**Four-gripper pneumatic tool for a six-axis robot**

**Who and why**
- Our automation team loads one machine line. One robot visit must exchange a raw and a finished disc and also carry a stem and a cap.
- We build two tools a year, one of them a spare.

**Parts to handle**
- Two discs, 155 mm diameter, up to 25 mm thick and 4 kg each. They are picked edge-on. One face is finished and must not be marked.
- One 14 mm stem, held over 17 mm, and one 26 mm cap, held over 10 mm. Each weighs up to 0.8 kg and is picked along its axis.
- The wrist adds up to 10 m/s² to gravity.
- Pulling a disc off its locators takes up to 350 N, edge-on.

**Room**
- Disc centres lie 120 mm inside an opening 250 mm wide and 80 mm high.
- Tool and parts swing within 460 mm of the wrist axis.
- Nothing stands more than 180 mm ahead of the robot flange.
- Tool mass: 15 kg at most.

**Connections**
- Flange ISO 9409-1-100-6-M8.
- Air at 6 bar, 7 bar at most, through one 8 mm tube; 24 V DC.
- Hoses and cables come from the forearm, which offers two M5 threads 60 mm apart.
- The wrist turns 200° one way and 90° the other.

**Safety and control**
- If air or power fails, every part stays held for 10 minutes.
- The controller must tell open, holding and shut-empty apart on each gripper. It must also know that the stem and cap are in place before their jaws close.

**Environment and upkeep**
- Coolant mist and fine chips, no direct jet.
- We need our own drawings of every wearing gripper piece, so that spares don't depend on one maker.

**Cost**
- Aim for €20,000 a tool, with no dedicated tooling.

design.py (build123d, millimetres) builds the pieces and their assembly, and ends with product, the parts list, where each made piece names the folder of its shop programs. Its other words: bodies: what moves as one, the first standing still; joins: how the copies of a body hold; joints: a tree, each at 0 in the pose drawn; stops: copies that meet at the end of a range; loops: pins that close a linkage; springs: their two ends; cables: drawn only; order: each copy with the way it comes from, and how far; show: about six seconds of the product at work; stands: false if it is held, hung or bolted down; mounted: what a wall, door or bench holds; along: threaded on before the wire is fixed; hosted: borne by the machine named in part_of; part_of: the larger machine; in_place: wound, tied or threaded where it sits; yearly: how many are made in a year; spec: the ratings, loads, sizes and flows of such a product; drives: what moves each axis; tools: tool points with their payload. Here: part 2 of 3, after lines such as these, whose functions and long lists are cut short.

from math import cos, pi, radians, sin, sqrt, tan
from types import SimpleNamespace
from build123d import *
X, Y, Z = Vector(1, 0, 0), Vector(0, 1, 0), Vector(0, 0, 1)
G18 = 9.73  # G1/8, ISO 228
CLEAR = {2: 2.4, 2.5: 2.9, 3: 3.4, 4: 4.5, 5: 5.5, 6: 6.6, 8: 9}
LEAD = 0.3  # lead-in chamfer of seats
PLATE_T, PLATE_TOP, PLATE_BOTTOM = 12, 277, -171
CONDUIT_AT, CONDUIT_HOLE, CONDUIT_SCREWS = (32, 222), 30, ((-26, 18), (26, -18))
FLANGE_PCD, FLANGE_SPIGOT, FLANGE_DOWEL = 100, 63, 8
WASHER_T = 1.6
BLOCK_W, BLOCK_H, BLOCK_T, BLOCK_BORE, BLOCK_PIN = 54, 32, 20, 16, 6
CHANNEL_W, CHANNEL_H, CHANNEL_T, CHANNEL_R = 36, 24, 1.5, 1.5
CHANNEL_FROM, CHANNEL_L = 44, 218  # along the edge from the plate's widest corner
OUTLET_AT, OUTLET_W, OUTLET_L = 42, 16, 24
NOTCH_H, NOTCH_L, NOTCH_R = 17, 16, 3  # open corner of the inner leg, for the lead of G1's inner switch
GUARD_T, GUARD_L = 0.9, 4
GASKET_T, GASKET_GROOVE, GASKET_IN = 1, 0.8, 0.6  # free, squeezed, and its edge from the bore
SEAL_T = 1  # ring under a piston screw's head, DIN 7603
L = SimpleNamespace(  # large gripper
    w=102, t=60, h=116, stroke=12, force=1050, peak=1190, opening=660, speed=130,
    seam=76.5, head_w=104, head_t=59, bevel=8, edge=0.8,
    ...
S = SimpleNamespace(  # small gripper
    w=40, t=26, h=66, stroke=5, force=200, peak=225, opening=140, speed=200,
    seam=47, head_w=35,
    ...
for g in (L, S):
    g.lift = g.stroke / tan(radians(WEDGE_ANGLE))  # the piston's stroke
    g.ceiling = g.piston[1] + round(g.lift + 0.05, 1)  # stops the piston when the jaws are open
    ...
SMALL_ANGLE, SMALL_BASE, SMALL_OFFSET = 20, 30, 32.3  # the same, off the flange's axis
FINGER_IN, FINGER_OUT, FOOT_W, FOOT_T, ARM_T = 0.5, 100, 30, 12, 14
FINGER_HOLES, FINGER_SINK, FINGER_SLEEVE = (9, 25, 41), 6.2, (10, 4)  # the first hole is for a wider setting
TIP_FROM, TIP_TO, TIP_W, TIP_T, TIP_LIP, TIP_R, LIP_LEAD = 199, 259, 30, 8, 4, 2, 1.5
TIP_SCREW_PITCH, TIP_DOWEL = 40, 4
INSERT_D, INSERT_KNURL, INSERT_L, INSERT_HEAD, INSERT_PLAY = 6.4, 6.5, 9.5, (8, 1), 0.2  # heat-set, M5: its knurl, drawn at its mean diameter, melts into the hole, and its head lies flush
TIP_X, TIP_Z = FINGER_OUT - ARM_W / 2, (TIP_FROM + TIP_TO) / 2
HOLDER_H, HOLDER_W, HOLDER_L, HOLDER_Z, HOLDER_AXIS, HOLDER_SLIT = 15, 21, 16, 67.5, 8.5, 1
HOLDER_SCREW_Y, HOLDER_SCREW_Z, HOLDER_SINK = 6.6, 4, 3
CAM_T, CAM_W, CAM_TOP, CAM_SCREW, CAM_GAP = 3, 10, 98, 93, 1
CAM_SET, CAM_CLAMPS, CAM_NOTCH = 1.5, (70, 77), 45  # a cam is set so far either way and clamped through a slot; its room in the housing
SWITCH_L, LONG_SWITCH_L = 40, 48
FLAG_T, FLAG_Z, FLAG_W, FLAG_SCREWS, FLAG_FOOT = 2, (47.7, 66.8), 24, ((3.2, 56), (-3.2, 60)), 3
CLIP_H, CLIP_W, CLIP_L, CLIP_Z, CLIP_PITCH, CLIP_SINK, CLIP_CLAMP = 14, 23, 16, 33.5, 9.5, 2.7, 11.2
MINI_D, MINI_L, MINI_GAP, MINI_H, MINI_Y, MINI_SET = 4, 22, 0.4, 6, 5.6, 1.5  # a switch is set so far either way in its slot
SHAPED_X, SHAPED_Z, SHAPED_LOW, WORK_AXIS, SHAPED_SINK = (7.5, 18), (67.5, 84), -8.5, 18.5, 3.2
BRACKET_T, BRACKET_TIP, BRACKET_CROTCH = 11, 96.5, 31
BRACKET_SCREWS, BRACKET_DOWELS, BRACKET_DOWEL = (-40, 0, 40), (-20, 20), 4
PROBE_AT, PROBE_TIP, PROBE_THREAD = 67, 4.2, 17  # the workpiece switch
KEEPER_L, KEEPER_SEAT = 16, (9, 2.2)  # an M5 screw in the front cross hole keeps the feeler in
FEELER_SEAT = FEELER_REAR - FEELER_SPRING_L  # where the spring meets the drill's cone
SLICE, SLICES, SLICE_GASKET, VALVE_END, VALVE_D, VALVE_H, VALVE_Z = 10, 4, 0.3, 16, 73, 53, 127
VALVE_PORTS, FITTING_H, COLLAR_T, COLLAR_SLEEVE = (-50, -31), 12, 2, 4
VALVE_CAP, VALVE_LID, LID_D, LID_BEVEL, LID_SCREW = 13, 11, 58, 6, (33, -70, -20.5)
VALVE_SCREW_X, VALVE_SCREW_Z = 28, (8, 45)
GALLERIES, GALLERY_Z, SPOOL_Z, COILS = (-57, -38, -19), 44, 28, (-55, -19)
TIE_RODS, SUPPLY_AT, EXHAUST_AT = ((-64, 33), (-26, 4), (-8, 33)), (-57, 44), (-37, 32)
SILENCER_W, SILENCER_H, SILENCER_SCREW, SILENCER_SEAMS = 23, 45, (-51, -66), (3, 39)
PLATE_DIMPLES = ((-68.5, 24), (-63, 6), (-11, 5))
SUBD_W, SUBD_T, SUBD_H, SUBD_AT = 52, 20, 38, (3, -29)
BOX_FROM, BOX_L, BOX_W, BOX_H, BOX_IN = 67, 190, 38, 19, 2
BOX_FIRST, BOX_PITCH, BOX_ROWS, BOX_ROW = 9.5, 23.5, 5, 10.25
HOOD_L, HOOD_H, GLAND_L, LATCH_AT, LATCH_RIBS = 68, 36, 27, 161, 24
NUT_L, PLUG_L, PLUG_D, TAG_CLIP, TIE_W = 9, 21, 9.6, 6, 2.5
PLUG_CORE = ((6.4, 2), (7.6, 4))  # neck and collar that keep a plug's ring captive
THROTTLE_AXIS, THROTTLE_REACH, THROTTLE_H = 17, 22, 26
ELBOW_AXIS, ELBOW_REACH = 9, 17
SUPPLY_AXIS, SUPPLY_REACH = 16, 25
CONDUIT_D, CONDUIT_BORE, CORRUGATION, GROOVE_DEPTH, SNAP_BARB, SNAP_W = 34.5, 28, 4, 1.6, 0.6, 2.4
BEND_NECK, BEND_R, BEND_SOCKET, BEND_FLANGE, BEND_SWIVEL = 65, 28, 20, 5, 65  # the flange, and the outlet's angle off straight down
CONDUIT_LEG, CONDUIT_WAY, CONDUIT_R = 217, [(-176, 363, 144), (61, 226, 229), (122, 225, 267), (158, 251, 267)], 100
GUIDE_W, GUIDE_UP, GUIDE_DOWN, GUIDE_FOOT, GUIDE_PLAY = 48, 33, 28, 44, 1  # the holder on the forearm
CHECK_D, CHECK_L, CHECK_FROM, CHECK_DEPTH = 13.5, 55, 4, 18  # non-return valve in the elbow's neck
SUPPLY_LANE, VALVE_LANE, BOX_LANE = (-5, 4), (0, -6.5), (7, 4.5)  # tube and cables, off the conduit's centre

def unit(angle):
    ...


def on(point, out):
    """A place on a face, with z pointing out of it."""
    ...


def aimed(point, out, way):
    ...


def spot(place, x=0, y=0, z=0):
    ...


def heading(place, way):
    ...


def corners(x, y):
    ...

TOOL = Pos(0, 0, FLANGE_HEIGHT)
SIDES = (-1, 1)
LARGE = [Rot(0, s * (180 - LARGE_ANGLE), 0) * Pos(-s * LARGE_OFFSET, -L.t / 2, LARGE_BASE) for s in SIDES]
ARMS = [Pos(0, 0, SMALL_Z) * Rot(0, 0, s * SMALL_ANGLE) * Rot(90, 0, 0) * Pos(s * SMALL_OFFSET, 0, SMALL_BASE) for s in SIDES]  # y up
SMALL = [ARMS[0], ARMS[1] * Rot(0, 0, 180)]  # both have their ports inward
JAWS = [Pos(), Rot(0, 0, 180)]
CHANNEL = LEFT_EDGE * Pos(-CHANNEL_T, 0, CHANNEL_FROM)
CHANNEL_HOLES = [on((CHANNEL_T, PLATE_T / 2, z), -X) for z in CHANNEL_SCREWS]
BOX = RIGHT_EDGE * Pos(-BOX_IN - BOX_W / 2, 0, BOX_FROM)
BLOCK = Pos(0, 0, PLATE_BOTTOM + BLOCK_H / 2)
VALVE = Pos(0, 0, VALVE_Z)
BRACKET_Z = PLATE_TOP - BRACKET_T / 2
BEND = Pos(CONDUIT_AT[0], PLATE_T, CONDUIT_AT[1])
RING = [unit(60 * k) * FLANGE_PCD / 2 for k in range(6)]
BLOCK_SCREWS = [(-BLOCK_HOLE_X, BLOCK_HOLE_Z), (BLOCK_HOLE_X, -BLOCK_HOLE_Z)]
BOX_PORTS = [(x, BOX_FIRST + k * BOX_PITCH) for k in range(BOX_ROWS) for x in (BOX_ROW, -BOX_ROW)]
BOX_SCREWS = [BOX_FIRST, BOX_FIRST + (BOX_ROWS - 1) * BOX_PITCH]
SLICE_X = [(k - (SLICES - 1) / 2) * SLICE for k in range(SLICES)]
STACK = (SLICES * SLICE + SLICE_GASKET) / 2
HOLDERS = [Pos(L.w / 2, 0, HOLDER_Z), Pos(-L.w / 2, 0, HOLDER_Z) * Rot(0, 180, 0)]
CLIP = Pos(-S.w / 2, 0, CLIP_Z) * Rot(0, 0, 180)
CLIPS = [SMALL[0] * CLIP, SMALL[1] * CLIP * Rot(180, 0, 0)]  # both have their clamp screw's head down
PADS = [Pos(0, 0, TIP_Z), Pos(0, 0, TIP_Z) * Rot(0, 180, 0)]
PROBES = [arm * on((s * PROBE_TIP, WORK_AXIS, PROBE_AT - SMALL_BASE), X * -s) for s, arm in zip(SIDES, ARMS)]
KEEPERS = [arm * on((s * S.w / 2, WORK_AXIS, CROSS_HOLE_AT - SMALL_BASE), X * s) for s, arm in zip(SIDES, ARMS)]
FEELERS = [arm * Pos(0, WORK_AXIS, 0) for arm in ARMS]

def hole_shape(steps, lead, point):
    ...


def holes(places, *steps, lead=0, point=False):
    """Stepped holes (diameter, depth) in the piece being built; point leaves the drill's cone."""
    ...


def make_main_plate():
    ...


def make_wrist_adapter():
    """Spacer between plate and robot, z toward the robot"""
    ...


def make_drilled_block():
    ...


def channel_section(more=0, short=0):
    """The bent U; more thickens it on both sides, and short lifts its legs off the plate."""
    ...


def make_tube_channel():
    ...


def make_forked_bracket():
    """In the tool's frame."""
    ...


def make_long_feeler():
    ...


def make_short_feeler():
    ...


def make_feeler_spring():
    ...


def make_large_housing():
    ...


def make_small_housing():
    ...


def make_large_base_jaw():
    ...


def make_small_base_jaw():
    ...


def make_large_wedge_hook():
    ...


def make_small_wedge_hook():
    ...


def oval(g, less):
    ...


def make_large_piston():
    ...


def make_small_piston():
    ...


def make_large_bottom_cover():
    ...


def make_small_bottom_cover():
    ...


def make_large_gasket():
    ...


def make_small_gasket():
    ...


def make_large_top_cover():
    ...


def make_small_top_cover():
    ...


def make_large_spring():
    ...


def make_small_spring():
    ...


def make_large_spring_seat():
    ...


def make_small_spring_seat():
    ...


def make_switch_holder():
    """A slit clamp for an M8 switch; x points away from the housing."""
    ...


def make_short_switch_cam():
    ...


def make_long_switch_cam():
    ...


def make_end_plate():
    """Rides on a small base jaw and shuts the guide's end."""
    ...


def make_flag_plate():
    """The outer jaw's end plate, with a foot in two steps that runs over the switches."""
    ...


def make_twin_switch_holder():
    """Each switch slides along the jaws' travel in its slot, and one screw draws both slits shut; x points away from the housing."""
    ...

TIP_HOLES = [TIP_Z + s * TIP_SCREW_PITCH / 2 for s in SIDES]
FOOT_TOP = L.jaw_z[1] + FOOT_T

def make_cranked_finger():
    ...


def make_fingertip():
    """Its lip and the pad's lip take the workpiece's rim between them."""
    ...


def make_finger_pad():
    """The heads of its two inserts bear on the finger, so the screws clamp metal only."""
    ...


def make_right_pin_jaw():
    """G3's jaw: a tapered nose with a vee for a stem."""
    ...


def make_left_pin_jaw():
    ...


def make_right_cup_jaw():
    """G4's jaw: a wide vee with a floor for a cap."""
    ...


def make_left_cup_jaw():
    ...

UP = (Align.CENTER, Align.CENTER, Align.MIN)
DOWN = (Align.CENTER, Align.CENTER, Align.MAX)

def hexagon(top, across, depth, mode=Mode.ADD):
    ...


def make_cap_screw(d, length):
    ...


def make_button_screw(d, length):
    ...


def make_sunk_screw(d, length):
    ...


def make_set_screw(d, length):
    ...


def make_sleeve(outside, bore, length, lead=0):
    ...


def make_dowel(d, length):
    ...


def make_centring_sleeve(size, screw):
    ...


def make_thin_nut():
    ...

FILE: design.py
def make_insert():
    with BuildPart() as insert:
        Cylinder(INSERT_KNURL / 2, INSERT_L, align=DOWN)
        Cylinder(INSERT_HEAD[0] / 2, INSERT_HEAD[1], align=DOWN)
        Cylinder(5 / 2, INSERT_L, align=DOWN, mode=Mode.SUBTRACT)
    return insert.part


def make_rod_ring(g):
    with BuildPart() as ring:
        Torus((g.rod + g.rod_cord) / 2, g.rod_cord / 2)
    return ring.part


def make_piston_ring(g):
    """An O-ring laid round the oval piston."""
    length, width = oval(g, g.groove[0] - g.cord / 2)
    with BuildPart() as ring:
        with BuildSketch():
            SlotOverall(length + g.cord, width + g.cord)
            SlotOverall(length - g.cord, width - g.cord, mode=Mode.SUBTRACT)
        extrude(amount=g.cord / 2, both=True)
        fillet(ring.edges().filter_by(Plane.XY), g.cord / 2 - 0.01)
    return ring.part


# ---------------------------------------------------------------- bought: fittings, switches and plugs

def make_collar(tube):
    """The release ring of a push-in fitting; its sleeve reaches into the body."""
    with BuildPart() as collar:
        add(make_sleeve(tube + 3.2 + 1.8 * (tube > 6), tube, COLLAR_T, 0.4))
        with Locations((0, 0, -COLLAR_SLEEVE)):
            add(make_sleeve(tube + 1.4, tube, COLLAR_SLEEVE))
    return collar.part


def elbow(stud, stud_l, across, foot, body, top, axis, reach, tube, barrel):
    """A push-in elbow: thread toward -z, tube from +x. Its swivel, claws and the sealing ring at the stud are drawn in one with it"""
    with BuildPart(mode=Mode.PRIVATE) as fitting:
        Cylinder(stud / 2, stud_l, align=DOWN)
        Cylinder(body / 2, top, align=UP)
        fillet(fitting.edges().sort_by(Axis.Z)[-1], body / 6)
        hexagon(foot, across, foot)
        with Locations(on((0, 0, axis), X)):
            Cylinder(barrel / 2, reach, align=UP)
        holes([on((reach, 0, axis), X)], (tube + 1.4, COLLAR_SLEEVE), (tube, reach - body / 2), (tube - 2, reach))
        holes([on((0, 0, -stud_l), -Z)], (stud / 2, stud_l + axis + tube / 2))
    return fitting.part


def make_throttle_elbow():
    with BuildPart() as fitting:
        add(elbow(G18, 5.5, 13, 0.5, 14, THROTTLE_H - 3, THROTTLE_AXIS, THROTTLE_REACH, 6, 11))
        hexagon(THROTTLE_H - 1, 11, 3)
        with Locations((0, 0, THROTTLE_H)):
            Cylinder(4.5, 2, align=DOWN)
        hexagon(THROTTLE_H, 4, 3, Mode.SUBTRACT)
    return fitting.part


def make_small_elbow():
    """A banjo whose slotted screw throttles the exhaust, and so sets the jaws' speed."""
    top = ELBOW_AXIS + 5
    with BuildPart() as fitting:
        add(elbow(5, 3.5, 8, 3, 7.6, top, ELBOW_AXIS, ELBOW_REACH, 4, 8.4))
        with BuildSketch(Plane(on((ELBOW_REACH - 2, 0, ELBOW_AXIS), X))):
            RegularPolygon(4.3, 6, major_radius=False)
            Circle(4, mode=Mode.SUBTRACT)
        extrude(amount=-7)
        with Locations((0, 0, top + 1.5)):
            Cylinder(3.4, 2.5, align=DOWN)
            Box(1, 7, 1.2, rotation=(0, 0, 45), align=DOWN, mode=Mode.SUBTRACT)
    return fitting.part


def make_supply_elbow():
    return elbow(G18, 6, 14, 5, 13.6, SUPPLY_AXIS + 8, SUPPLY_AXIS, SUPPLY_REACH, 8, 14.6)


def make_valve_fitting(tube):
    """Its claws and the sealing ring at the stud are drawn in one with it"""
    with BuildPart() as fitting:
        Cylinder(4.8 if tube > 4 else 4.2, FITTING_H, align=UP)
        Cylinder(3.5, 5, align=DOWN)
        holes([on((0, 0, FITTING_H), Z)], (tube + 1.4, COLLAR_SLEEVE), (tube, FITTING_H - 1), (3, FITTING_H + 5))
    return fitting.part


def make_check_valve():
    """In the supply tube, passing toward -z; its poppet, claws and collars are drawn in one with it"""
    with BuildPart() as valve:
        add(make_sleeve(CHECK_D, 5, CHECK_L, 1))
        holes([on((0, 0, 0), -Z), on((0, 0, CHECK_L), Z)], (8, CHECK_DEPTH), lead=LEAD)
    return valve.part


def make_switch(d, length):
    """An inductive switch, its face on z = 0 looking toward +z."""
    with BuildPart() as switch:
        Cylinder(d / 2, length, align=DOWN)
        chamfer(switch.edges().sort_by(Axis.Z)[-1], 0.4)
    return switch.part


def make_plug_nut(male):
    """The knurled ring of an M8 plug, from z = 0 up."""
    with BuildPart() as nut:
        add(make_sleeve(10.4, 0, NUT_L, 0.6))
        holes([Pos(0, 0, NUT_L)], *PLUG_CORE)
        if male:
            Cylinder(4, 5, align=DOWN)
        else:
            Cylinder(4, 4, align=UP, mode=Mode.SUBTRACT)
    return nut.part


def plug_boot():
    with BuildPart(mode=Mode.PRIVATE) as boot:
        with BuildSketch(Plane.XZ):
            r = PLUG_D / 2
            Polygon((0, 0), (r, 0), (r, 12), (r - 1.2, 14), (r - 1.2, 15.5), (r - 1.9, 16), (r - 1.4, 17.5), (r - 2.1, 18), (r - 1.8, PLUG_L), (0, PLUG_L), align=None)
        revolve(axis=Axis.Z)
    return boot.part


def make_plug_body():
    with BuildPart() as body:
        add(plug_boot())
        add(hole_shape(PLUG_CORE, 0, False))
    return body.part


def make_angled_plug_body():
    """The lead leaves toward +x."""
    with BuildPart() as body:
        Cylinder(5, 12.5, align=UP)
        fillet(body.edges().sort_by(Axis.Z)[-1], 2)
        add(hole_shape(PLUG_CORE, 0, False))
        with Locations(on((0, 0, 7), X)):
            add(plug_boot())
    return body.part


def make_tag(lead):
    """A marker clipped to a lead that runs along z; its face looks toward +x."""
    with BuildPart() as tag:
        with BuildSketch(Plane.YZ.offset(lead / 2 + 0.4)):
            RectangleRounded(10, 34, 2.5)
        extrude(amount=1.4)
        Cylinder(lead / 2 + 0.8, TAG_CLIP)
        Cylinder(lead / 2, TAG_CLIP, mode=Mode.SUBTRACT)
    return tag.part


def make_edge_guard():
    """Clips over the channel's upper end, where the tubes bend into it"""
    with BuildPart() as guard:
        with BuildSketch(Plane.XY.offset(CHANNEL_L + GUARD_T)):
            add(channel_section(GUARD_T, 1))
        extrude(amount=-GUARD_L)
        with BuildSketch(Plane.XY.offset(CHANNEL_L)):
            add(channel_section())
        extrude(amount=-GUARD_L, mode=Mode.SUBTRACT)
    return guard.part


def make_cable_tie(bundle):
    with BuildPart() as tie:
        Cylinder(bundle / 2 + 1, TIE_W)
        with Locations((bundle / 2 + 2, 0, 0)):
            Box(3.6, 5, 4.7)
        Cylinder(bundle / 2, 5, mode=Mode.SUBTRACT)
    return tie.part


# ---------------------------------------------------------------- bought: valve terminal, z = 0 between slices and cap

def valve_plate(x, thick, bores=True):
    """A layer of the stack from x on, with the tie rods' holes and the shared air galleries."""
    with BuildPart(mode=Mode.PRIVATE) as layer:
        with BuildSketch(Plane.YZ.offset(x)):
            Rectangle(VALVE_D, VALVE_H, align=(Align.MAX, Align.MIN))
            with Locations(*TIE_RODS):
                Circle(2, mode=Mode.SUBTRACT)
            if bores:
                with Locations(*[(y, GALLERY_Z - 4) for y in GALLERIES]):
                    RectangleRounded(7, 8, 2, mode=Mode.SUBTRACT)
        extrude(amount=thick)
    return layer.part


def make_valve_slice():
    thick = SLICE - SLICE_GASKET
    with BuildPart() as body:
        add(valve_plate(-thick / 2, thick))
        with Locations((0, -VALVE_D, 8)):  # seat of the manual override
            Box(SLICE, 2, 8, mode=Mode.SUBTRACT)
        holes([on((0, -VALVE_D, z), -Y) for z in (21, 38, 47)], (4, 2))
        with Locations(on((0, -VALVE_D / 2, SPOOL_Z), Y)):  # spool bore and coil pockets
            Cylinder(3, 58, mode=Mode.SUBTRACT)
        holes([on((0, y, 0), -Z) for y in COILS], (8, 19), (1.5, SPOOL_Z))
        holes([on((0, y, VALVE_H), Z) for y in VALVE_PORTS], (7, 6.5), (3, VALVE_H - SPOOL_Z))
        holes([on((0, y, GALLERY_Z - 4), Z) for y in GALLERIES], (3, GALLERY_Z - 4 - SPOOL_Z))
    return body.part


def make_valve_spool():
    with BuildPart() as spool:
        Cylinder(1.6, 50)
        with Locations(*[(0, 0, z) for z in (-23.5, -9, 9, 23.5)]):
            Cylinder(3, 3)
    return spool.part


def make_pilot_coil():
    with BuildPart() as coil:
        Cylinder(4, 19, align=UP)
        with Locations((0, 2, 0), (0, -2, 0)):
            Cylinder(0.5, 5, align=DOWN)
    return coil.part


def make_manual_override():
    with BuildPart() as tab:
        Box(SLICE - 0.8, 2.5, 8, align=(Align.CENTER, Align.MAX, Align.CENTER))
        holes([on((0, -2.5, 1), -Y)], (2.4, 1))
    return tab.part


def make_valve_gasket():
    return valve_plate(-SLICE_GASKET / 2, SLICE_GASKET)


def make_valve_end_plate(s):
    outside = s * (STACK + VALVE_END)
    with BuildPart() as plate:
        add(valve_plate(s * STACK, s * VALVE_END, bores=False))
        holes([on((s * STACK, y, GALLERY_Z - 4), X * -s) for y in GALLERIES], (7, 9))
        holes([on((s * VALVE_SCREW_X, 0, z), Y) for z in VALVE_SCREW_Z], (4, 10))
        holes([on((s * STACK, -VALVE_D, z), -Y) for z in (21, 33)], (4, 3))
        if s > 0:
            holes([on((outside, y, z), X) for y, z in TIE_RODS], (7.4, 4.5))
            holes([on((outside, *SUPPLY_AT), X)], (G18, 8))
            with Locations(on((outside, *EXHAUST_AT), X)):  # plugged exhaust port
                Cylinder(9, 2.5, align=UP)
                Cylinder(10.5, 1, align=UP)
                hexagon(2.5, 7, 5, Mode.SUBTRACT)
            holes([on((outside, -40, 14), X), on((outside, -13, 14), X)], (4.5, 2))
            holes([on((outside, y, z), X) for y, z in PLATE_DIMPLES], (3, 1.5))
        else:
            holes([on((outside, y, GALLERY_Z - 4), -X) for y in GALLERIES[1:]], (5, VALVE_END))
    return plate.part


SILENCER_SCREWS = [on((*SILENCER_SCREW, 0), -Z), on((*SILENCER_SCREW, SILENCER_H), Z)]


def make_silencer():
    with BuildPart() as silencer:
        with Locations((-STACK - VALVE_END, -2, 0)):
            Box(SILENCER_W, VALVE_D - 4, SILENCER_H, align=(Align.MAX, Align.MAX, Align.MIN))
        with Locations(*[(-STACK - VALVE_END - SILENCER_W, -10 - 7 * k, SILENCER_H / 2) for k in range(8)]):
            Box(16, 2.5, SILENCER_H - 10, mode=Mode.SUBTRACT)
        with BuildSketch(*[Plane.XY.offset(z) for z in SILENCER_SEAMS]):  # seams of its end caps
            with Locations((-STACK - VALVE_END - SILENCER_W / 2, -VALVE_D / 2)):
                Rectangle(SILENCER_W, VALVE_D)
                Rectangle(SILENCER_W - 1, VALVE_D - 5, mode=Mode.SUBTRACT)
        extrude(amount=0.3, both=True, mode=Mode.SUBTRACT)
        holes(SILENCER_SCREWS, (4, 10))
    return silencer.part


VALVE_W, LID_UNDER = 2 * (STACK + VALVE_END), -VALVE_CAP - VALVE_LID
LID_SCREWS = [on((s * LID_SCREW[0], *LID_SCREW[1:]), -Z) for s in SIDES]


def make_valve_cap():
    with BuildPart() as cap:
        Box(VALVE_W, VALVE_D, VALVE_CAP, align=(Align.CENTER, Align.MAX, Align.MAX))
        with Locations((0, -VALVE_D + 3, 0)):
            Box(VALVE_W - 14, LID_D - 4, VALVE_CAP, align=(Align.CENTER, Align.MIN, Align.MAX), mode=Mode.SUBTRACT)
        with Locations(*[((k - SLICES / 2) * SLICE, -VALVE_D, 0) for k in range(SLICES + 1)]):  # label fields
            Box(0.6, 1, 2 * VALVE_CAP, mode=Mode.SUBTRACT)
        holes(LID_SCREWS, (3, 17))
    return cap.part


def make_valve_cap_lid():
    with BuildPart() as lid:
        with Locations((0, -VALVE_D, LID_UNDER)):
            Box(VALVE_W, LID_D, VALVE_LID, align=(Align.CENTER, Align.MIN, Align.MIN))
        chamfer(lid.faces().sort_by(Axis.Z)[0].edges().sort_by(Axis.Y)[0], LID_BEVEL)
        with Locations((0, -VALVE_D + 2, -VALVE_CAP)):
            Box(VALVE_W - 14, LID_D - 4, VALVE_LID - 5, align=(Align.CENTER, Align.MIN, Align.MAX), mode=Mode.SUBTRACT)
        holes([on((x, k - VALVE_D, LID_UNDER + LID_BEVEL - k), -Y - Z) for x in SLICE_X for k in (1.7, 4.3)], (2.4, 4))  # lamp windows
        holes(LID_SCREWS, (3, VALVE_LID))
        with Locations(*LID_SCREWS):
            Box(7, 7, VALVE_LID, align=UP, mode=Mode.SUBTRACT)
    return lid.part


def make_valve_board():
    """A lamp and a quenching diode for each coil, and the Sub-D socket"""
    with BuildPart() as board:
        with Locations((0, -VALVE_D + 3, -5)):
            Box(VALVE_W - 14, LID_D - 4, 1.6, align=(Align.CENTER, Align.MIN, Align.MAX))
        with Locations(*[(x, y, -6.6) for x in SLICE_X for y in (-68, -64.5)]):
            Cylinder(1.4, 11, align=DOWN)
        with Locations(*[(x, y, -6.6) for x in SLICE_X for y in (-50, -43)]):
            Box(2.6, 4.4, 2, align=DOWN)
        with Locations((*SUBD_AT, -6.6)):
            Box(31, 12, -LID_UNDER - 11.6, align=DOWN)
    return board.part


SUBD_GLAND = on((SUBD_AT[0] + 15, SUBD_AT[1] - SUBD_T / 2 + 4, LID_UNDER - SUBD_H + 11), (1, -0.8, -0.5))


def make_valve_plug():
    with BuildPart() as plug:
        with Locations((*SUBD_AT, LID_UNDER)):
            Box(SUBD_W, SUBD_T, 18, align=DOWN)
            Box(SUBD_W - 10, SUBD_T, SUBD_H, align=DOWN)
        fillet(plug.edges().filter_by(Axis.Z), 2)
        with Locations(SUBD_GLAND):
            Cylinder(7, 18, align=UP)
            hexagon(16, 16, 8)
    return plug.part


# ---------------------------------------------------------------- bought: sensor box, z along the plate's edge

def make_sensor_box():
    with BuildPart() as box:
        Box(BOX_W, BOX_H, BOX_L, align=(Align.CENTER, Align.MAX, Align.MIN))
        fillet(box.edges().filter_by(Axis.Y), 2)
        with Locations((0, 0, 3)):  # room for the board
            Box(BOX_W - 6, 8, BOX_L - 6, align=(Align.CENTER, Align.MAX, Align.MIN), mode=Mode.SUBTRACT)
        with Locations(*[on((0, 0, z), -Y) for z in BOX_SCREWS]):
            Cylinder(4.5, 8, align=UP)
        holes([on((0, -BOX_H, z), -Y) for z in BOX_SCREWS], (7.6, 4.2), (CLEAR[4], BOX_H))
        holes([on((x, -BOX_H, z), -Y) for x, z in BOX_PORTS], (8, 7))
        holes([on((BOX_W / 2, -BOX_H / 2, z), X) for z in (67, 114)], (4.2, 2))
        with Locations(*[(BOX_W / 2, 0, BOX_FIRST + (k + 0.5) * BOX_PITCH) for k in range(BOX_ROWS)]):
            Box(0.8, 2 * BOX_H, 0.8, mode=Mode.SUBTRACT)
        with Locations(*[(BOX_W / 2, -BOX_H / 2 + 1, LATCH_AT + s * LATCH_RIBS / 2) for s in SIDES]):  # ribs that guard the latch
            Box(2.4, 12, 1.2)
    return box.part


def make_sensor_board():
    """Gathers ten inputs, each with its lamp, on the hood's terminals"""
    with BuildPart() as board:
        with Locations((0, -3, 3)):
            Box(BOX_W - 6, 1.6, BOX_L - 6, align=(Align.CENTER, Align.MAX, Align.MIN))
        with Locations(*[on((x, -4.6, z), -Y) for x, z in BOX_PORTS]):
            Cylinder(3.2, 3.4, align=UP)
        with Locations(*[(x / 2, -4.6, z + 9) for x, z in BOX_PORTS]):
            Box(3.2, 1.2, 1.6, align=(Align.CENTER, Align.MAX, Align.CENTER))
        with Locations((0, -4.6, BOX_L - HOOD_L / 2)):
            Box(16, 3.4, 44, align=(Align.CENTER, Align.MAX, Align.CENTER))
        holes([on((0, 0, z), Y) for z in BOX_SCREWS], (9.4, 8))
    return board.part


def make_box_label():
    with BuildPart() as label:
        Box(BOX_W - 12, 0.8, 9, align=(Align.CENTER, Align.MAX, Align.CENTER))
    return label.part


HOOD_GLAND = Pos(0, -BOX_H - HOOD_H / 2, BOX_L)


def make_hood():
    with BuildPart() as hood:
        with Locations((0, -BOX_H, BOX_L)):
            Box(BOX_W, HOOD_H, HOOD_L, align=(Align.CENTER, Align.MAX, Align.MAX))
        crown = hood.faces().sort_by(Axis.Y)[0].edges()
        fillet([*crown.filter_by(Axis.Z), crown.sort_by(Axis.Z)[0]], 15)
        with Locations((0, -BOX_H, BOX_L - 3)):  # wiring room
            Box(BOX_W - 8, HOOD_H - 10, HOOD_L - 10, align=(Align.CENTER, Align.MAX, Align.MAX), mode=Mode.SUBTRACT)
        with Locations(HOOD_GLAND):
            Cylinder(11, GLAND_L - 3, align=UP)
            hexagon(GLAND_L - 5, 25, 13)
            Cylinder(8, GLAND_L, align=UP)
        holes([HOOD_GLAND * Pos(0, 0, GLAND_L)], (8, GLAND_L + 3))
        with Locations((BOX_W / 2, -BOX_H - 13, BOX_L - 22.5)):
            Box(2, 11, 26, mode=Mode.SUBTRACT)
    return hood.part


def make_hood_latch(width=15):
    with BuildPart() as latch:
        Box(2, width, 13, align=(Align.MIN, Align.CENTER, Align.CENTER))
        fillet(latch.edges().filter_by(Axis.X), 1)
    return latch.part


def make_hood_button():
    return make_hood_latch(11)


# ---------------------------------------------------------------- bought: conduit

OUTLET = unit(-90 - BEND_SWIVEL)
BEND_END = Y * (BEND_NECK + BEND_R) + OUTLET * BEND_R
CONDUIT_START = spot(BEND, *BEND_END) + OUTLET * BEND_SOCKET
CONDUIT_PATH = Wire(FilletPolyline(CONDUIT_START, CONDUIT_START + OUTLET * CONDUIT_LEG, *CONDUIT_WAY, radius=CONDUIT_R).edges())
CONDUIT_END = aimed(CONDUIT_PATH @ 1, Z, CONDUIT_PATH % 1)
GUIDE_SCREWS = [on((BEND_SOCKET / 2, s * (GUIDE_W / 2 + 6), 3 - GUIDE_FOOT), Z) for s in SIDES]
CHECK = BEND * on((SUPPLY_LANE[0], CHECK_FROM, SUPPLY_LANE[1]), Y)


def stations(count):
    """Evenly spaced places along the conduit, z along it, that don't twist."""
    places, across = [], Y
    for k in range(count + 1):
        way = CONDUIT_PATH % (k / count)
        across = (across - way * across.dot(way)).normalized()
        places.append(aimed(CONDUIT_PATH @ (k / count), way, across))
    return places


def make_conduit_elbow():
    with BuildPart() as bend:
        with BuildLine():
            Line((0, 0, 0), (0, BEND_NECK, 0))
            TangentArc((0, BEND_NECK, 0), BEND_END, tangent=Y)
        with BuildSketch(Plane.XZ):
            Circle(20)
            Circle(CONDUIT_BORE / 2, mode=Mode.SUBTRACT)
        sweep()
        with BuildSketch(Plane.XZ):
            Circle(23)
            SlotCenterPoint((0, 0), CONDUIT_SCREWS[0], 14)
            Circle(CONDUIT_BORE / 2, mode=Mode.SUBTRACT)
            with Locations(*CONDUIT_SCREWS):
                Circle(CLEAR[4] / 2, mode=Mode.SUBTRACT)
        extrude(amount=-BEND_FLANGE)
        with Locations(on(BEND_END, OUTLET)):
            add(make_sleeve(43, CONDUIT_D + 0.1, BEND_SOCKET, 1))
            with Locations((0, 0, BEND_SOCKET - (CORRUGATION + SNAP_W) / 2)):  # this rib drops into one of the conduit's grooves
                add(make_sleeve(CONDUIT_D + 2, CONDUIT_D - 2 * SNAP_BARB, SNAP_W))
    return bend.part


def make_conduit():
    """In the tool's frame, from elbow to holder, beyond which it runs on to the robot's retractor. It is thin-walled and bends with the wrist, but is drawn stiff, with a smooth bore"""
    run = stations(2 * round(CONDUIT_PATH.length / CORRUGATION))
    ends = [k * CORRUGATION / 2 for k in range(1, 2 * BEND_SOCKET // CORRUGATION + 1)]
    run = [*(run[0] * Pos(0, 0, -z) for z in reversed(ends)), *run, *(run[-1] * Pos(0, 0, z) for z in ends)]
    outside = [Wire.make_circle(CONDUIT_D / 2 - GROOVE_DEPTH * (k % 2), Plane(place)) for k, place in enumerate(run)]
    inside = [Wire.make_circle(CONDUIT_BORE / 2, Plane(place)) for place in (*run[:-1:4], run[-1])]
    walls = [face for rings in (outside, inside) for face in Solid.make_loft(rings, ruled=True).faces() if face.geom_type != GeomType.PLANE]
    with BuildPart() as conduit:
        add(Solid(Shell([*walls, *(Face(outside[k], [inside[k]]) for k in (0, -1))])).fix(), clean=False)
    return conduit.part


def make_conduit_holder():
    """Screwed to the robot's forearm by its foot; the conduit slides and turns in it, along x. Its hinged lid is drawn shut, in one with it"""
    with BuildPart() as holder:
        with BuildSketch(Plane.YZ) as section:
            with Locations((0, -GUIDE_DOWN)):
                Rectangle(GUIDE_W, GUIDE_UP + GUIDE_DOWN, align=(Align.CENTER, Align.MIN))
            chamfer(section.vertices().group_by(Axis.Y)[-1], 12)
            chamfer(section.vertices().group_by(Axis.Y)[0], 3)
            with Locations((0, -GUIDE_FOOT)):
                Rectangle(GUIDE_W - 12, GUIDE_FOOT, align=(Align.CENTER, Align.MIN))
                Rectangle(GUIDE_W + 24, 3, align=(Align.CENTER, Align.MIN))
            with Locations(*[(s * GUIDE_W / 2, 3) for s in SIDES]):  # seam of the lid
                Rectangle(1.6, 0.6, mode=Mode.SUBTRACT)
        extrude(amount=BEND_SOCKET)
        holes([on((0, 0, 0), -X), on((BEND_SOCKET, 0, 0), X)], (CONDUIT_D + GUIDE_PLAY, BEND_SOCKET / 2), lead=2.5)
        holes(GUIDE_SCREWS, (CLEAR[5], 3))
    return holder.part


# ---------------------------------------------------------------- places of fittings and plugs, in the tool's frame

def toward(angle):
    return Vector(cos(radians(angle)), sin(radians(angle)), 0)


THROTTLES = [g * aimed((s * L.port_x, -L.t / 2, L.port_z), -Y, unit(angle)) for g, swivel in zip(LARGE, ((16, 12), (14, -36))) for s, angle in zip(SIDES, swivel)]
ELBOWS = [g * aimed((S.w / 2, y, z), X, Y * s * cos(radians(angle)) + Z * sin(radians(angle))) for s, g, swivel in zip(SIDES, SMALL, ((25, 8), (0, 0))) for (y, z), angle in zip(S.ports, swivel)]
SUPPLY = VALVE * aimed((STACK + VALVE_END, *SUPPLY_AT), X, (0, 0.5, 1))
FITTINGS = [VALVE * Pos(x, y, VALVE_H) for x in SLICE_X for y in VALVE_PORTS]
SOCKETS = [BOX * on((x, -BOX_H, z), -Y) for x, z in BOX_PORTS]
SWITCH_TIP = L.jaw_z[0] - CAM_T - CAM_GAP
SWITCHES = [g * Pos(s * (L.w / 2 + HOLDER_AXIS), 0, SWITCH_TIP) for g in LARGE for s in SIDES]
SWITCH_PLUGS = [p * on((0, 0, 4 - SWITCH_L), -Z) for p in SWITCHES]
MINIS = [g * CLIP * Pos(MINI_H, -s * MINI_Y, FLAG_Z[0] - MINI_GAP - CLIP_Z) for g in SMALL for s in SIDES]
PROBE_PLUGS = [aimed(spot(p, z=4 - LONG_SWITCH_L), heading(p, -Z), -Z) for p in PROBES]


# ---------------------------------------------------------------- tubes and leads

def leaving(place, x=0, y=0, z=0, way=Z):
    """A cable's point and direction where it comes out of a fitting."""
    return spot(place, x, y, z), heading(place, way)


def entering(place, x=0, y=0, z=0, way=Z):
    return spot(place, x, y, z), -heading(place, way)


def directed(point):
    return isinstance(point, tuple) and len(point) == 2


def route(*points):
    """Gives each bare point the direction of a smooth curve through its neighbours."""
    at = [Vector(p[0] if directed(p) else p) for p in points]
    return [(at[k], Vector(p[1] if directed(p) else (at[k] - at[k - 1]).normalized() * (at[k + 1] - at[k]).length + (at[k + 1] - at[k]).normalized() * (at[k] - at[k - 1]).length).normalized()) for k, p in enumerate(points)]


def in_channel(x, y, *along):
    return [leaving(CHANNEL, x, y, z, -Z) for z in along]


def at_plate(lane):
    """Where a cable enters the plate's hole, so far off its centre."""
    return spot(BEND, lane[0], -PLATE_T, lane[1]), Y


def through_conduit(lane):
    """From the elbow's bend to the forearm."""
    bend = Axis(spot(BEND, *(Y * BEND_NECK + OUTLET * BEND_R)), Y.cross(OUTLET))
    start = BEND * Pos(lane[0], BEND_NECK, lane[1])
    turn = [(bend.position + (start.position - bend.position).rotate(Axis((0, 0, 0), bend.direction), a), Y * cos(radians(a)) + OUTLET * sin(radians(a))) for a in range(0, 91, 15)]
    run = stations(36)
    x, y, _ = Plane(run[0]).to_local_coords(turn[-1][0])
    return [*turn, *(leaving(p, x, y) for p in run), leaving(run[-1], x, y, BEND_SOCKET)]


def from_valve(k):
    return leaving(FITTINGS[k], z=FITTING_H + COLLAR_T)


def to_throttle(k):
    return entering(THROTTLES[k], THROTTLE_REACH + COLLAR_T, 0, THROTTLE_AXIS, X)


def to_elbow(k):
    return entering(ELBOWS[k], ELBOW_REACH + COLLAR_T, 0, ELBOW_AXIS, X)


def from_box(k):
    return leaving(SOCKETS[k], z=NUT_L + PLUG_L)


def to_switch(k):
    return entering(SWITCH_PLUGS[k], z=NUT_L + PLUG_L)


def to_mini(k):
    return entering(MINIS[k], z=-MINI_L, way=-Z)


def to_probe(k):
    return entering(PROBE_PLUGS[k], PLUG_L, 0, NUT_L + 7, X)


def clipped(point, face=Vector(0.65, -0.75, 0)):
    """The place of a tag or tie; the tags are turned to be read from the front right."""
    way = Vector(point[1]).normalized()
    return aimed(point[0], way, face - way * face.dot(way))


def tagged(tag):
    """A cable runs straight through its tag's clip."""
    return [leaving(clipped(tag), z=s * TAG_CLIP / 2) for s in SIDES]


def front(k):
    return [leaving(clipped(tie, -X), *BUNDLE[k], s * TIE_W / 2) for tie in FRONT_TIES for s in SIDES]


def rear(k):
    return [leaving(clipped(tie, -X), *BUNDLE[k], s * TIE_W / 2) for tie in REAR_TIES for s in SIDES]


def looped(k):
    return [leaving(clipped(LOOP_TIE, -X), *BUNDLE[k], s * TIE_W / 2) for s in SIDES]


def paired(side):
    return [leaving(clipped(SWEEP_TIE, Z), side * 3.05, 0, s * TIE_W / 2) for s in SIDES]


def outlet(s):
    return leaving(CHANNEL, CHANNEL_W / 2 + s * 3.2, -CHANNEL_H, OUTLET_AT + 3, (0, -0.8, -1))


# Ties and tags: a point and the cable's direction there
BUNDLE = corners(2.05, 2.05)  # four leads in a tie
SWEEP_TIE = ((-51, -100, -94), (17, 1, -10))
FRONT_TIES = [((91, -80, 41), (-1, -1, 20)), ((91, -78, 73), (-2, 6, 18)), ((69, -48, 126), (-10, 10, 13))]
LOOP_TIE = ((82, -57, -13), (-4, 12, -15))
REAR_TIES = [((64, -9, 29), (-5, -2, 20)), ((55, -11, 127), (1, 1, 19))]
LEAD_TIES = [*FRONT_TIES, LOOP_TIE, *REAR_TIES]
BOX_TAGS = [((140, -63, -8), (-8, -20, 3)), ((127, -72, 16), (-15, -13, 2)), ((121, -65, 34), (-16, -12, -3)),
            ((121, -64, 51), (-6, -15, -13)), ((117, -64, 75), (-3, -16, -12)), ((91, -65, 67), (-14, -11, -14))]
SWITCH_TAGS = [((-53, -12, -63), (14, 0, -14)), ((120, -29, -31), (16, -4, -11)), ((45, -42, -78), (-12, -1, -16))]
MINI_TAGS = [((-50, -7, 222), (-15, -7, 12)), ((-67, -9, 224), (-5, -2, 20)), ((63, -7, 233), (4, -4, 19)), ((69, -10, 228), (-2, -9, 18))]
PROBE_TAGS = [((-114, -35, 229), (-2, 1, 20)), ((110, -24, 225), (9, -7, 17))]
VALVE_TAG, HOOD_TAG = ((72, -54, 88), (6, 4, 12)), ((69, -36, 207), (-12, 3, 16))

LARGE_TUBES = [  # G1's two leave the channel's end; G2's leave its face and sweep across, tied together
    route(from_valve(0), (-22, -46, 218), (-52, -30, 231), (-84, -18, 210), *in_channel(6, -16.5, CHANNEL_L, 8), (-161, -31, -57), (-162, -48, -65), (-130, -76, -76), to_throttle(0)),
    route(from_valve(1), (-25, -30, 216), (-53, -23, 223), (-82, -13, 205), *in_channel(6, -6, CHANNEL_L, 8), (-166, -17, -54), (-175, -36, -57), (-172, -56, -52), to_throttle(1)),
    route(from_valve(2), (-17, -49, 222), (-48, -39, 234), (-73, -26, 214), *in_channel(22, -16.5, CHANNEL_L, 150), (-126, -5, 36), outlet(-1),
          (-134, -51, -27), (-102, -86, -68), *paired(-1), (8, -88, -125), (64, -85, -125), (90, -79, -116), to_throttle(2)),
    route(from_valve(3), (-17, -27, 220), (-44, -18, 221), (-62, -12, 200), *in_channel(29, -13, CHANNEL_L, 150), (-124, -12, 22), outlet(1),
          (-124, -50, -20), (-97, -86, -50), *paired(1), (3, -93, -113), to_throttle(3)),
]
SMALL_TUBES = [
    route(from_valve(4), ((-20, -63, 219), (-17, -6, 11)), to_elbow(1)),
    route(from_valve(5), ((-2, -38, 211), (-13, -10, 12)), to_elbow(0)),
    route(from_valve(6), to_elbow(3)),
    route(from_valve(7), to_elbow(2)),
]
SUPPLY_TUBES = [  # from the terminal to the non-return valve, and from there to the robot
    route(leaving(SUPPLY, SUPPLY_REACH + COLLAR_T, 0, SUPPLY_AXIS, X), ((40, -29, 218), (-13, 12, 10)), at_plate(SUPPLY_LANE), leaving(CHECK), leaving(CHECK, z=CHECK_DEPTH)),
    route(leaving(CHECK, z=CHECK_L - CHECK_DEPTH), *through_conduit(SUPPLY_LANE)),
]
VALVE_CABLE = route(leaving(VALVE * SUBD_GLAND, z=18), (52, -56, 69), *tagged(VALVE_TAG), (67, -32.4, 128), (58, -27, 138.5), ((35, -28, 202), (-4, 11, 16)), at_plate(VALVE_LANE), *through_conduit(VALVE_LANE))
BOX_CABLE = route(leaving(BOX * HOOD_GLAND, z=GLAND_L), *tagged(HOOD_TAG), ((50, -26, 223), (-14, 13, 6)), at_plate(BOX_LANE), *through_conduit(BOX_LANE))

LEADS = [  # four rise in the front bundle, four loop down into the rear one, and two go straight to G2
    route(from_box(0), *tagged(BOX_TAGS[0]), (106, -93, 12), *front(0), (52, -33, 160), (55, -9, 185), *tagged(MINI_TAGS[2]), (66, -15, 252), to_mini(2)),
    route(from_box(1), (118, -68, -5), (107, -76, 18), *front(1), (56, -18, 169), (67, -5, 189), *tagged(MINI_TAGS[3]), (69, -19, 242), to_mini(3)),
    route(from_box(2), *tagged(BOX_TAGS[1]), (99, -81, 21), *front(3), (63, -18, 163), (88, -13, 193), *tagged(PROBE_TAGS[1]), to_probe(1)),
    route(from_box(3), (107, -70, 13), (97, -75, 28), *front(2),
          (59, -21, 171), (40, -25, 191), (-41, -22, 190), (-80, -29, 190), (-106, -34, 204), *tagged(PROBE_TAGS[0]), to_probe(0)),
    route(from_box(4), *tagged(BOX_TAGS[2]), (96, -69, 19), *looped(3), (80, -35, -32), (77, -22, -28), *rear(0),
          (36, -13, 183), (11, -15, 199), (-33, -2, 207), *tagged(MINI_TAGS[0]), (-67, -19, 242), to_mini(0)),
    route(from_box(5), (100, -69, 17), *looped(2), (84, -43, -25), (84, -27, -19), (79, -18, -8), *rear(1),
          (65, -6, 174), (12, -4, 193), (-46, -4, 194), *tagged(MINI_TAGS[1]), (-69, -14, 250), to_mini(1)),
    route(from_box(6), *tagged(BOX_TAGS[3]), (89, -66, 19), *looped(1), (73, -32, -27), (72, -13, -26), *rear(2),
          (64, -4, 160), (22, -22, 188), (-43, -8, 190), (-70, -4, 183), *in_channel(24.5, -3.2, CHANNEL_L - 10, 120), (-129, -6, 15), *in_channel(16.3, -13, 25.5), leaving(CHANNEL, 19.3, -13, 16.9, (1, 0, -1.3)), leaving(CHANNEL, 27.5, -13, 11.8, (1, 0, -0.2)),
          leaving(CHANNEL, CHANNEL_W, 4 - NOTCH_H, NOTCH_L - 3.3, (1, 0, 0.45)), (-108, -13, -33.5), *tagged(SWITCH_TAGS[0]), (-34, -19, -94), (-36, -25, -108), to_switch(0)),
    route(from_box(7), (97, -67, 45), (84, -68, 27), *looped(0), (70, -31, -18), (64, -8, -11), *rear(3),
          (60, -13, 191), (5, -10, 191), (-27, -14, 188), (-74, -16, 189), *in_channel(30, -3.2, CHANNEL_L - 10, 120), (-123, -7, 19), (-133, -20, -3), (-130, -27, -13), to_switch(1)),
    route(from_box(8), *tagged(BOX_TAGS[4]), (87, -69, 43), (78, -44, 23), (90, -26, -3), *tagged(SWITCH_TAGS[1]), to_switch(2)),
    route(from_box(9), *tagged(BOX_TAGS[5]), (72, -63, 42), (66, -47, 8), (62, -40, -44), *tagged(SWITCH_TAGS[2]), (36, -38, -99), to_switch(3)),
]


if __name__ == "__main__":
    large, small = [TOOL * g for g in LARGE], [TOOL * g for g in SMALL]
    large_jaws, small_jaws = ([g * jaw for g in pair for jaw in JAWS] for pair in (large, small))
    valve, box = TOOL * VALVE, TOOL * BOX
    front_of_tip = -ARM_T / 2 - TIP_T + 0.2  # the sunk heads lie just under the face

    def lay(piece, frames, *places):
        """Copies of a piece at each place in each frame."""
        return [frame * place * piece for frame in frames for place in places or [Pos()]]

    assembly = Compound(children=[
        TOOL * make_main_plate(),  # Main plate-1
        TOOL * Pos(0, PLATE_T, 0) * Rot(-90, 0, 0) * make_wrist_adapter(),  # Wrist adapter-1
        TOOL * on((0, 5.4, 0), -Y) * make_cap_screw(5, 16),  # Centre screw-1
        TOOL * on((0, PLATE_T / 2, FLANGE_PCD / 2), Y) * make_dowel(FLANGE_DOWEL, 24),  # Flange dowel-1
        *lay(make_sleeve(16, 8.4, WASHER_T), [TOOL], *[on(p, -Y) for p in RING]),  # Ring washer
        *lay(make_cap_screw(8, 35), [TOOL], *[on(p - Y * WASHER_T, -Y) for p in RING]),  # Ring screw
        TOOL * BLOCK * make_drilled_block(),  # Drilled block-1
        *lay(make_cap_screw(5, 30), [TOOL * BLOCK], *[on((x, -BLOCK_T, z), -Y) for x, z in BLOCK_SCREWS]),  # Block screw
        *lay(make_dowel(BLOCK_PIN, 16), [TOOL * BLOCK], *[on((-x, 8, z), -Y) for x, z in BLOCK_SCREWS]),  # Block dowel
        TOOL * CHANNEL * make_tube_channel(),  # Tube channel-1
        TOOL * CHANNEL * make_edge_guard(),  # Edge guard-1
        *lay(make_button_screw(4, 8), [TOOL * CHANNEL * hole for hole in CHANNEL_HOLES], Pos(0, 0, CHANNEL_T)),  # Channel screw
        TOOL * make_forked_bracket(),  # Forked bracket-1
        *lay(make_cap_screw(5, 25), [TOOL], *[on((x, PLATE_T, BRACKET_Z), Y) for x in BRACKET_SCREWS]),  # Bracket screw
        *lay(make_dowel(BRACKET_DOWEL, 16), [TOOL], *[on((x, 8, BRACKET_Z), -Y) for x in BRACKET_DOWELS]),  # Bracket dowel

        *lay(make_large_housing(), large),  # Large housing
        *lay(make_large_base_jaw(), large_jaws),  # Large base jaw
        *lay(make_large_wedge_hook(), large),  # Large wedge hook
        *lay(make_rod_ring(L), large, Pos(0, 0, L.rod_seal)),  # Large rod ring
        *lay(make_large_spring_seat(), large, Pos(0, 0, L.spring_top)),  # Large spring seat
        *lay(make_large_spring(), large, Pos(0, 0, L.piston[1])),  # Large spring
        *lay(make_large_piston(), large),  # Large piston
        *lay(make_piston_ring(L), large, Pos(0, 0, sum(L.piston) / 2)),  # Large piston ring
        *lay(make_sleeve(*L.screw_seal, SEAL_T), large, Pos(0, 0, L.piston[0] + L.screw_sink)),  # Large screw seal
        *lay(make_cap_screw(L.rod_screw, L.screw_l), large, on((0, 0, L.piston[0] + L.screw_sink), -Z)),  # Large piston screw
        *lay(make_large_gasket(), large, Pos(0, 0, L.seat - (GASKET_T + GASKET_GROOVE) / 2)),  # Large gasket
        *lay(make_large_bottom_cover(), large),  # Large bottom cover
        *lay(make_cap_screw(L.cover_screw, 12), large, *[on((x, y, L.cover_sink), -Z) for x, y in corners(*L.cover_holes)]),  # Large cover screw
        *lay(make_set_screw(3, 4), large, *[on((x, y, 0.3), -Z) for x, y in corners(L.port_x, L.duct_y)]),  # Cover plug
        *lay(make_set_screw(5, 5), large, on((L.w / 2, -L.duct_y, L.cross_z), X), *[on((0, s * L.head_t / 2, L.ribs[1]), Y * s) for s in SIDES]),  # Duct plug
        *lay(make_large_top_cover(), large, Pos(0, 0, L.h - L.lid[2])),  # Large top cover
        *lay(make_cap_screw(3, 8), large, *[on((0, s * L.lid_y, L.h), Z) for s in SIDES]),  # Large lid screw
        *lay(make_short_switch_cam(), large, JAWS[0]),  # Short switch cam
        *lay(make_long_switch_cam(), large, JAWS[1]),  # Long switch cam
        *lay(make_button_screw(4, 6), large_jaws, on((L.jaw_x[1] + 6, 0, CAM_SCREW), X)),  # Cam screw
        *lay(make_button_screw(3, 8), large_jaws, *[on((x, 0, L.jaw_z[0] - CAM_T), -Z) for x in CAM_CLAMPS]),  # Cam clamp screw
        *lay(make_switch_holder(), large, *HOLDERS[::-1]),  # Switch holder
        *lay(make_cap_screw(3, 20), large, *[h * on((HOLDER_H - HOLDER_SINK, -HOLDER_SCREW_Y, s * HOLDER_SCREW_Z), X) for h in HOLDERS[::-1] for s in SIDES]),  # Holder screw
        *lay(make_cap_screw(3, 10), large, *[h * on((HOLDER_H - HOLDER_SINK, HOLDER_SCREW_Y, 0), X) for h in HOLDERS[::-1]]),  # Clamp screw
        *lay(make_switch(8, SWITCH_L), [TOOL], *SWITCHES),  # Jaw switch
        *lay(make_plug_nut(False), [TOOL], *SWITCH_PLUGS),  # Switch plug nut
        *lay(make_plug_body(), [TOOL * p for p in SWITCH_PLUGS], Pos(0, 0, NUT_L)),  # Switch plug
        *lay(make_throttle_elbow(), [TOOL], *THROTTLES),  # Throttle elbow
        *lay(make_collar(6), [TOOL * p for p in THROTTLES], on((THROTTLE_REACH, 0, THROTTLE_AXIS), X)),  # Throttle collar
        *lay(make_centring_sleeve(L.sleeve, L.mount), large, *[on((s * L.mount_x, (L.t - L.sleeve[1]) / 2, L.mount_z), Y) for s in SIDES]),  # Large body sleeve
        *lay(make_cap_screw(L.mount, 60), large, *[on((s * L.mount_x, L.mount_sink - L.t / 2, L.mount_z), -Y) for s in SIDES]),  # Large body screw
        *lay(make_centring_sleeve(FINGER_SLEEVE, 6), large_jaws, *[Pos(x, 0, L.jaw_z[1] - FINGER_SLEEVE[1] / 2) for x in FINGER_HOLES[1:]]),  # Finger sleeve
        *lay(make_cranked_finger(), large_jaws),  # Cranked finger
        *lay(make_cap_screw(6, 16), large_jaws, *[Pos(x, 0, FOOT_TOP - FINGER_SINK) for x in FINGER_HOLES[1:]]),  # Finger screw
        *lay(make_dowel(TIP_DOWEL, 24), large_jaws, on((TIP_X, -12, TIP_Z), Y)),  # Tip dowel
        *lay(make_fingertip(), large, *PADS),  # Fingertip
        *lay(make_finger_pad(), large, *PADS),  # Finger pad
        *lay(make_insert(), large, *[on((s * TIP_X, ARM_T / 2, z), -Y) for s in (1, -1) for z in TIP_HOLES]),  # Pad insert
        *lay(make_sunk_screw(5, 30), large, *[on((s * TIP_X, front_of_tip, z), -Y) for s in (1, -1) for z in TIP_HOLES]),  # Tip screw

        *lay(make_small_housing(), small),  # Small housing
        *lay(make_small_base_jaw(), small_jaws),  # Small base jaw
        *lay(make_small_wedge_hook(), small),  # Small wedge hook
        *lay(make_rod_ring(S), small, Pos(0, 0, S.rod_seal)),  # Small rod ring
        *lay(make_small_spring_seat(), small, Pos(0, 0, S.spring_top)),  # Small spring seat
        *lay(make_small_spring(), small, Pos(0, 0, S.piston[1])),  # Small spring
        *lay(make_small_piston(), small),  # Small piston
        *lay(make_piston_ring(S), small, Pos(0, 0, sum(S.piston) / 2)),  # Small piston ring
        *lay(make_sleeve(*S.screw_seal, SEAL_T), small, Pos(0, 0, S.piston[0] + S.screw_sink)),  # Small screw seal
        *lay(make_cap_screw(S.rod_screw, S.screw_l), small, on((0, 0, S.piston[0] + S.screw_sink), -Z)),  # Small piston screw
        *lay(make_small_gasket(), small, Pos(0, 0, S.seat - (GASKET_T + GASKET_GROOVE) / 2)),  # Small gasket
        *lay(make_small_bottom_cover(), small),  # Small bottom cover
        *lay(make_cap_screw(S.cover_screw, 8), small, *[on((x, y, S.cover_sink), -Z) for x, y in corners(*S.cover_holes)]),  # Small cover screw
        *lay(make_small_top_cover(), small, Pos(0, 0, S.h)),  # Small top cover
        *lay(make_cap_screw(2, 5), small, *[Pos(0, s * S.lid_y, S.h + S.lid[2]) for s in SIDES]),  # Small lid screw
        *lay(make_end_plate(), small, JAWS[0]),  # End plate
        *lay(make_flag_plate(), small, JAWS[1]),  # Flag plate
        *lay(make_cap_screw(2, 5), small_jaws, *[on((S.jaw_x[1] + FLAG_T, y, z), X) for y, z in FLAG_SCREWS]),  # End plate screw
        *lay(make_twin_switch_holder(), [TOOL], *CLIPS),  # Twin switch holder
        *lay(make_cap_screw(2.5, 16), small, *[CLIP * on((CLIP_H - CLIP_SINK, 0, s * CLIP_PITCH / 2), X) for s in SIDES]),  # Twin holder screw
        *lay(make_switch(MINI_D, MINI_L), [TOOL], *MINIS),  # Small switch
        *lay(make_cap_screw(2.5, 25), [TOOL * p for p in CLIPS], on((CLIP_CLAMP, CLIP_W / 2, 0), Y)),  # Twin clamp screw
        *lay(make_small_elbow(), [TOOL], *ELBOWS),  # Small elbow
        *lay(make_collar(4), [TOOL * p for p in ELBOWS], on((ELBOW_REACH, 0, ELBOW_AXIS), X)),  # Small elbow collar
        *lay(make_centring_sleeve(S.sleeve, S.mount), [TOOL * a for a in ARMS], *[on((s * S.mount_x, (S.t - S.sleeve[1]) / 2, S.mount_z), Y) for s in SIDES]),  # Small body sleeve
        *lay(make_cap_screw(S.mount, 20), [TOOL * a for a in ARMS], *[on((s * S.mount_x, S.t / 2 + BRACKET_T, S.mount_z), Y) for s in SIDES]),  # Small body screw
        TOOL * ARMS[0] * make_right_cup_jaw(),  # Right cup jaw-1
        TOOL * ARMS[0] * make_left_cup_jaw(),  # Left cup jaw-1
        TOOL * ARMS[1] * make_right_pin_jaw(),  # Right pin jaw-1
        TOOL * ARMS[1] * make_left_pin_jaw(),  # Left pin jaw-1
        *lay(make_cap_screw(3, 12), small_jaws, on((SHAPED_X[1] - SHAPED_SINK, 0, S.stub_hole), X)),  # Shaped jaw screw
        *lay(make_feeler_spring(), [TOOL * p for p in FEELERS], Pos(0, 0, FEELER_SEAT)),  # Feeler spring
        TOOL * FEELERS[0] * make_long_feeler(),  # Long feeler-1
        TOOL * FEELERS[1] * make_short_feeler(),  # Short feeler-1
        *lay(make_cap_screw(5, KEEPER_L), [TOOL * p for p in KEEPERS], Pos(0, 0, -KEEPER_SEAT[1])),  # Keeper screw
        *lay(make_switch(8, LONG_SWITCH_L), [TOOL], *PROBES),  # Workpiece switch
        *lay(make_thin_nut(), [TOOL * a for a in ARMS[:1]], *[aimed((-S.w / 2 - k, WORK_AXIS, PROBE_AT - SMALL_BASE), -X, Z) for k in (0, 4)]),  # Switch nut
        *lay(make_thin_nut(), [TOOL * a for a in ARMS[1:]], *[aimed((S.w / 2 + k, WORK_AXIS, PROBE_AT - SMALL_BASE), X, Z) for k in (0, 4)]),  # Switch nut
        *lay(make_plug_nut(False), [TOOL], *PROBE_PLUGS),  # Angled plug nut
        *lay(make_angled_plug_body(), [TOOL * p for p in PROBE_PLUGS], Pos(0, 0, NUT_L)),  # Angled plug

        *lay(make_valve_slice(), [valve], *[Pos(x, 0, 0) for x in SLICE_X]),  # Valve slice
        *lay(make_valve_spool(), [valve], *[on((x, -VALVE_D / 2, SPOOL_Z), Y) for x in SLICE_X]),  # Valve spool
        *lay(make_pilot_coil(), [valve], *[Pos(x, y, 0) for x in SLICE_X for y in COILS]),  # Pilot coil
        *lay(make_manual_override(), [valve], *[Pos(x, 1 - VALVE_D, 8) for x in SLICE_X]),  # Manual override
        *lay(make_valve_gasket(), [valve], *[Pos((k - SLICES / 2) * SLICE, 0, 0) for k in range(SLICES + 1)]),  # Valve gasket
        valve * make_valve_end_plate(-1),  # Left valve end plate-1
        valve * make_valve_end_plate(1),  # Right valve end plate-1
        *lay(make_cap_screw(4, 60), [valve], *[on((STACK + VALVE_END - 4.5, y, z), X) for y, z in TIE_RODS]),  # Valve tie rod
        valve * make_silencer(),  # Silencer-1
        *lay(make_cap_screw(4, 8), [valve], *SILENCER_SCREWS),  # Silencer screw
        valve * make_valve_cap(),  # Valve cap-1
        valve * make_valve_board(),  # Valve board-1
        valve * make_valve_cap_lid(),  # Valve cap lid-1
        *lay(make_cap_screw(3, 16), [valve], *LID_SCREWS),  # Valve lid screw
        valve * make_valve_plug(),  # Valve plug-1
        *lay(make_valve_fitting(6), [TOOL], *FITTINGS[:4]),  # Large valve fitting
        *lay(make_collar(6), [TOOL * p for p in FITTINGS[:4]], Pos(0, 0, FITTING_H)),  # Large fitting collar
        *lay(make_valve_fitting(4), [TOOL], *FITTINGS[4:]),  # Small valve fitting
        *lay(make_collar(4), [TOOL * p for p in FITTINGS[4:]], Pos(0, 0, FITTING_H)),  # Small fitting collar
        TOOL * SUPPLY * make_supply_elbow(),  # Supply elbow-1
        TOOL * SUPPLY * on((SUPPLY_REACH, 0, SUPPLY_AXIS), X) * make_collar(8),  # Supply collar-1
        *lay(make_cap_screw(4, 20), [valve], *[on((s * VALVE_SCREW_X, PLATE_T, z), Y) for s in SIDES for z in VALVE_SCREW_Z]),  # Valve screw

        box * make_sensor_box(),  # Sensor box-1
        box * make_sensor_board(),  # Sensor board-1
        *lay(make_box_label(), [box], *[Pos(2, -BOX_H, z + BOX_PITCH / 2 - 1) for _, z in BOX_PORTS[::2]]),  # Box label
        box * make_hood(),  # Hood-1
        *lay(make_hood_latch(), [box], Pos(BOX_W / 2, -BOX_H / 2 + 1, LATCH_AT)),  # Hood latch
        box * Pos(BOX_W / 2 - 1, -BOX_H - 13, LATCH_AT) * make_hood_button(),  # Hood button-1
        *lay(make_cap_screw(4, 25), [box], *[on((0, 4.2 - BOX_H, z), -Y) for z in BOX_SCREWS]),  # Box screw
        *lay(make_plug_nut(True), [TOOL], *SOCKETS),  # Box plug nut
        *lay(make_plug_body(), [TOOL * p for p in SOCKETS], Pos(0, 0, NUT_L)),  # Box plug

        TOOL * BEND * make_conduit_elbow(),  # Conduit elbow-1
        *lay(make_cap_screw(4, 12), [TOOL * BEND], *[on((x, BEND_FLANGE, z), Y) for x, z in CONDUIT_SCREWS]),  # Elbow screw
        TOOL * CHECK * make_check_valve(),  # Check valve-1
        TOOL * make_conduit(),  # Conduit-1
        TOOL * CONDUIT_END * make_conduit_holder(),  # Conduit holder-1
        *lay(make_cap_screw(5, 12), [TOOL * CONDUIT_END], *GUIDE_SCREWS),  # Conduit holder screw
        *lay(make_tag(4), [TOOL], *[clipped(p) for p in BOX_TAGS + SWITCH_TAGS + MINI_TAGS + PROBE_TAGS]),  # Lead tag
        *lay(make_tag(8), [TOOL], clipped(VALVE_TAG), clipped(HOOD_TAG)),  # Cable tag
        *lay(make_cable_tie(9.8), [TOOL], *[clipped(p, -X) for p in LEAD_TIES]),  # Lead tie
        TOOL * clipped(SWEEP_TIE, Z) * make_cable_tie(12.1),  # Tube tie-1
    ])


# ---------------------------------------------------------------- product

def made(material, finish, *names, **more):
    return {name: {"folder": name.lower().replace(" ", "_"), "material": material, "finish": finish, **more} for name in names}


def standard(**parts):
    return {name.replace("_", " "): {"bought": size, **({"finish": "zinc steel"} if "screw" in name or "plug" in name else {})} for name, size in parts.items()}


def sold(as_what, **parts):
    """The pieces of one bought unit: material, finish, grams, and threads if it has any."""
    return {name.replace("_", " "): {"bought": as_what, "material": p[0], "finish": p[1], "grams": p[2], **({"threads": p[3]} if p[3:] else {})} for name, p in parts.items()}


def screw_thread(male, d, pitch, start, end):
    return {"male": male, "d": d, "pitch": pitch, "from": list(start), "to": list(end)}


def copies(name, count, k=0):
    """The k-th lot of count copies."""
    return [f"{name}-{k * count + n + 1}" for n in range(count)]


def one(name, k=0):
    return f"{name}-{k + 1}"


def put(names, way, travel, **more):
    return {"put": [names] if isinstance(names, str) else names, "from": list(Vector(way)), "travel": travel, **more}


def world(place, x=0, y=0, z=0):
    return list(spot(TOOL * place, x, y, z))


ALU, HARD_ALU, CASE_STEEL, PIN_STEEL = "aluminium 6061-T6", "aluminium 7075-T6", "case-hardening steel 16MnCr5", "free-cutting steel 11SMnPb30"
BLACK, BLUE = "black plastic", "#1f6fd0 plastic"
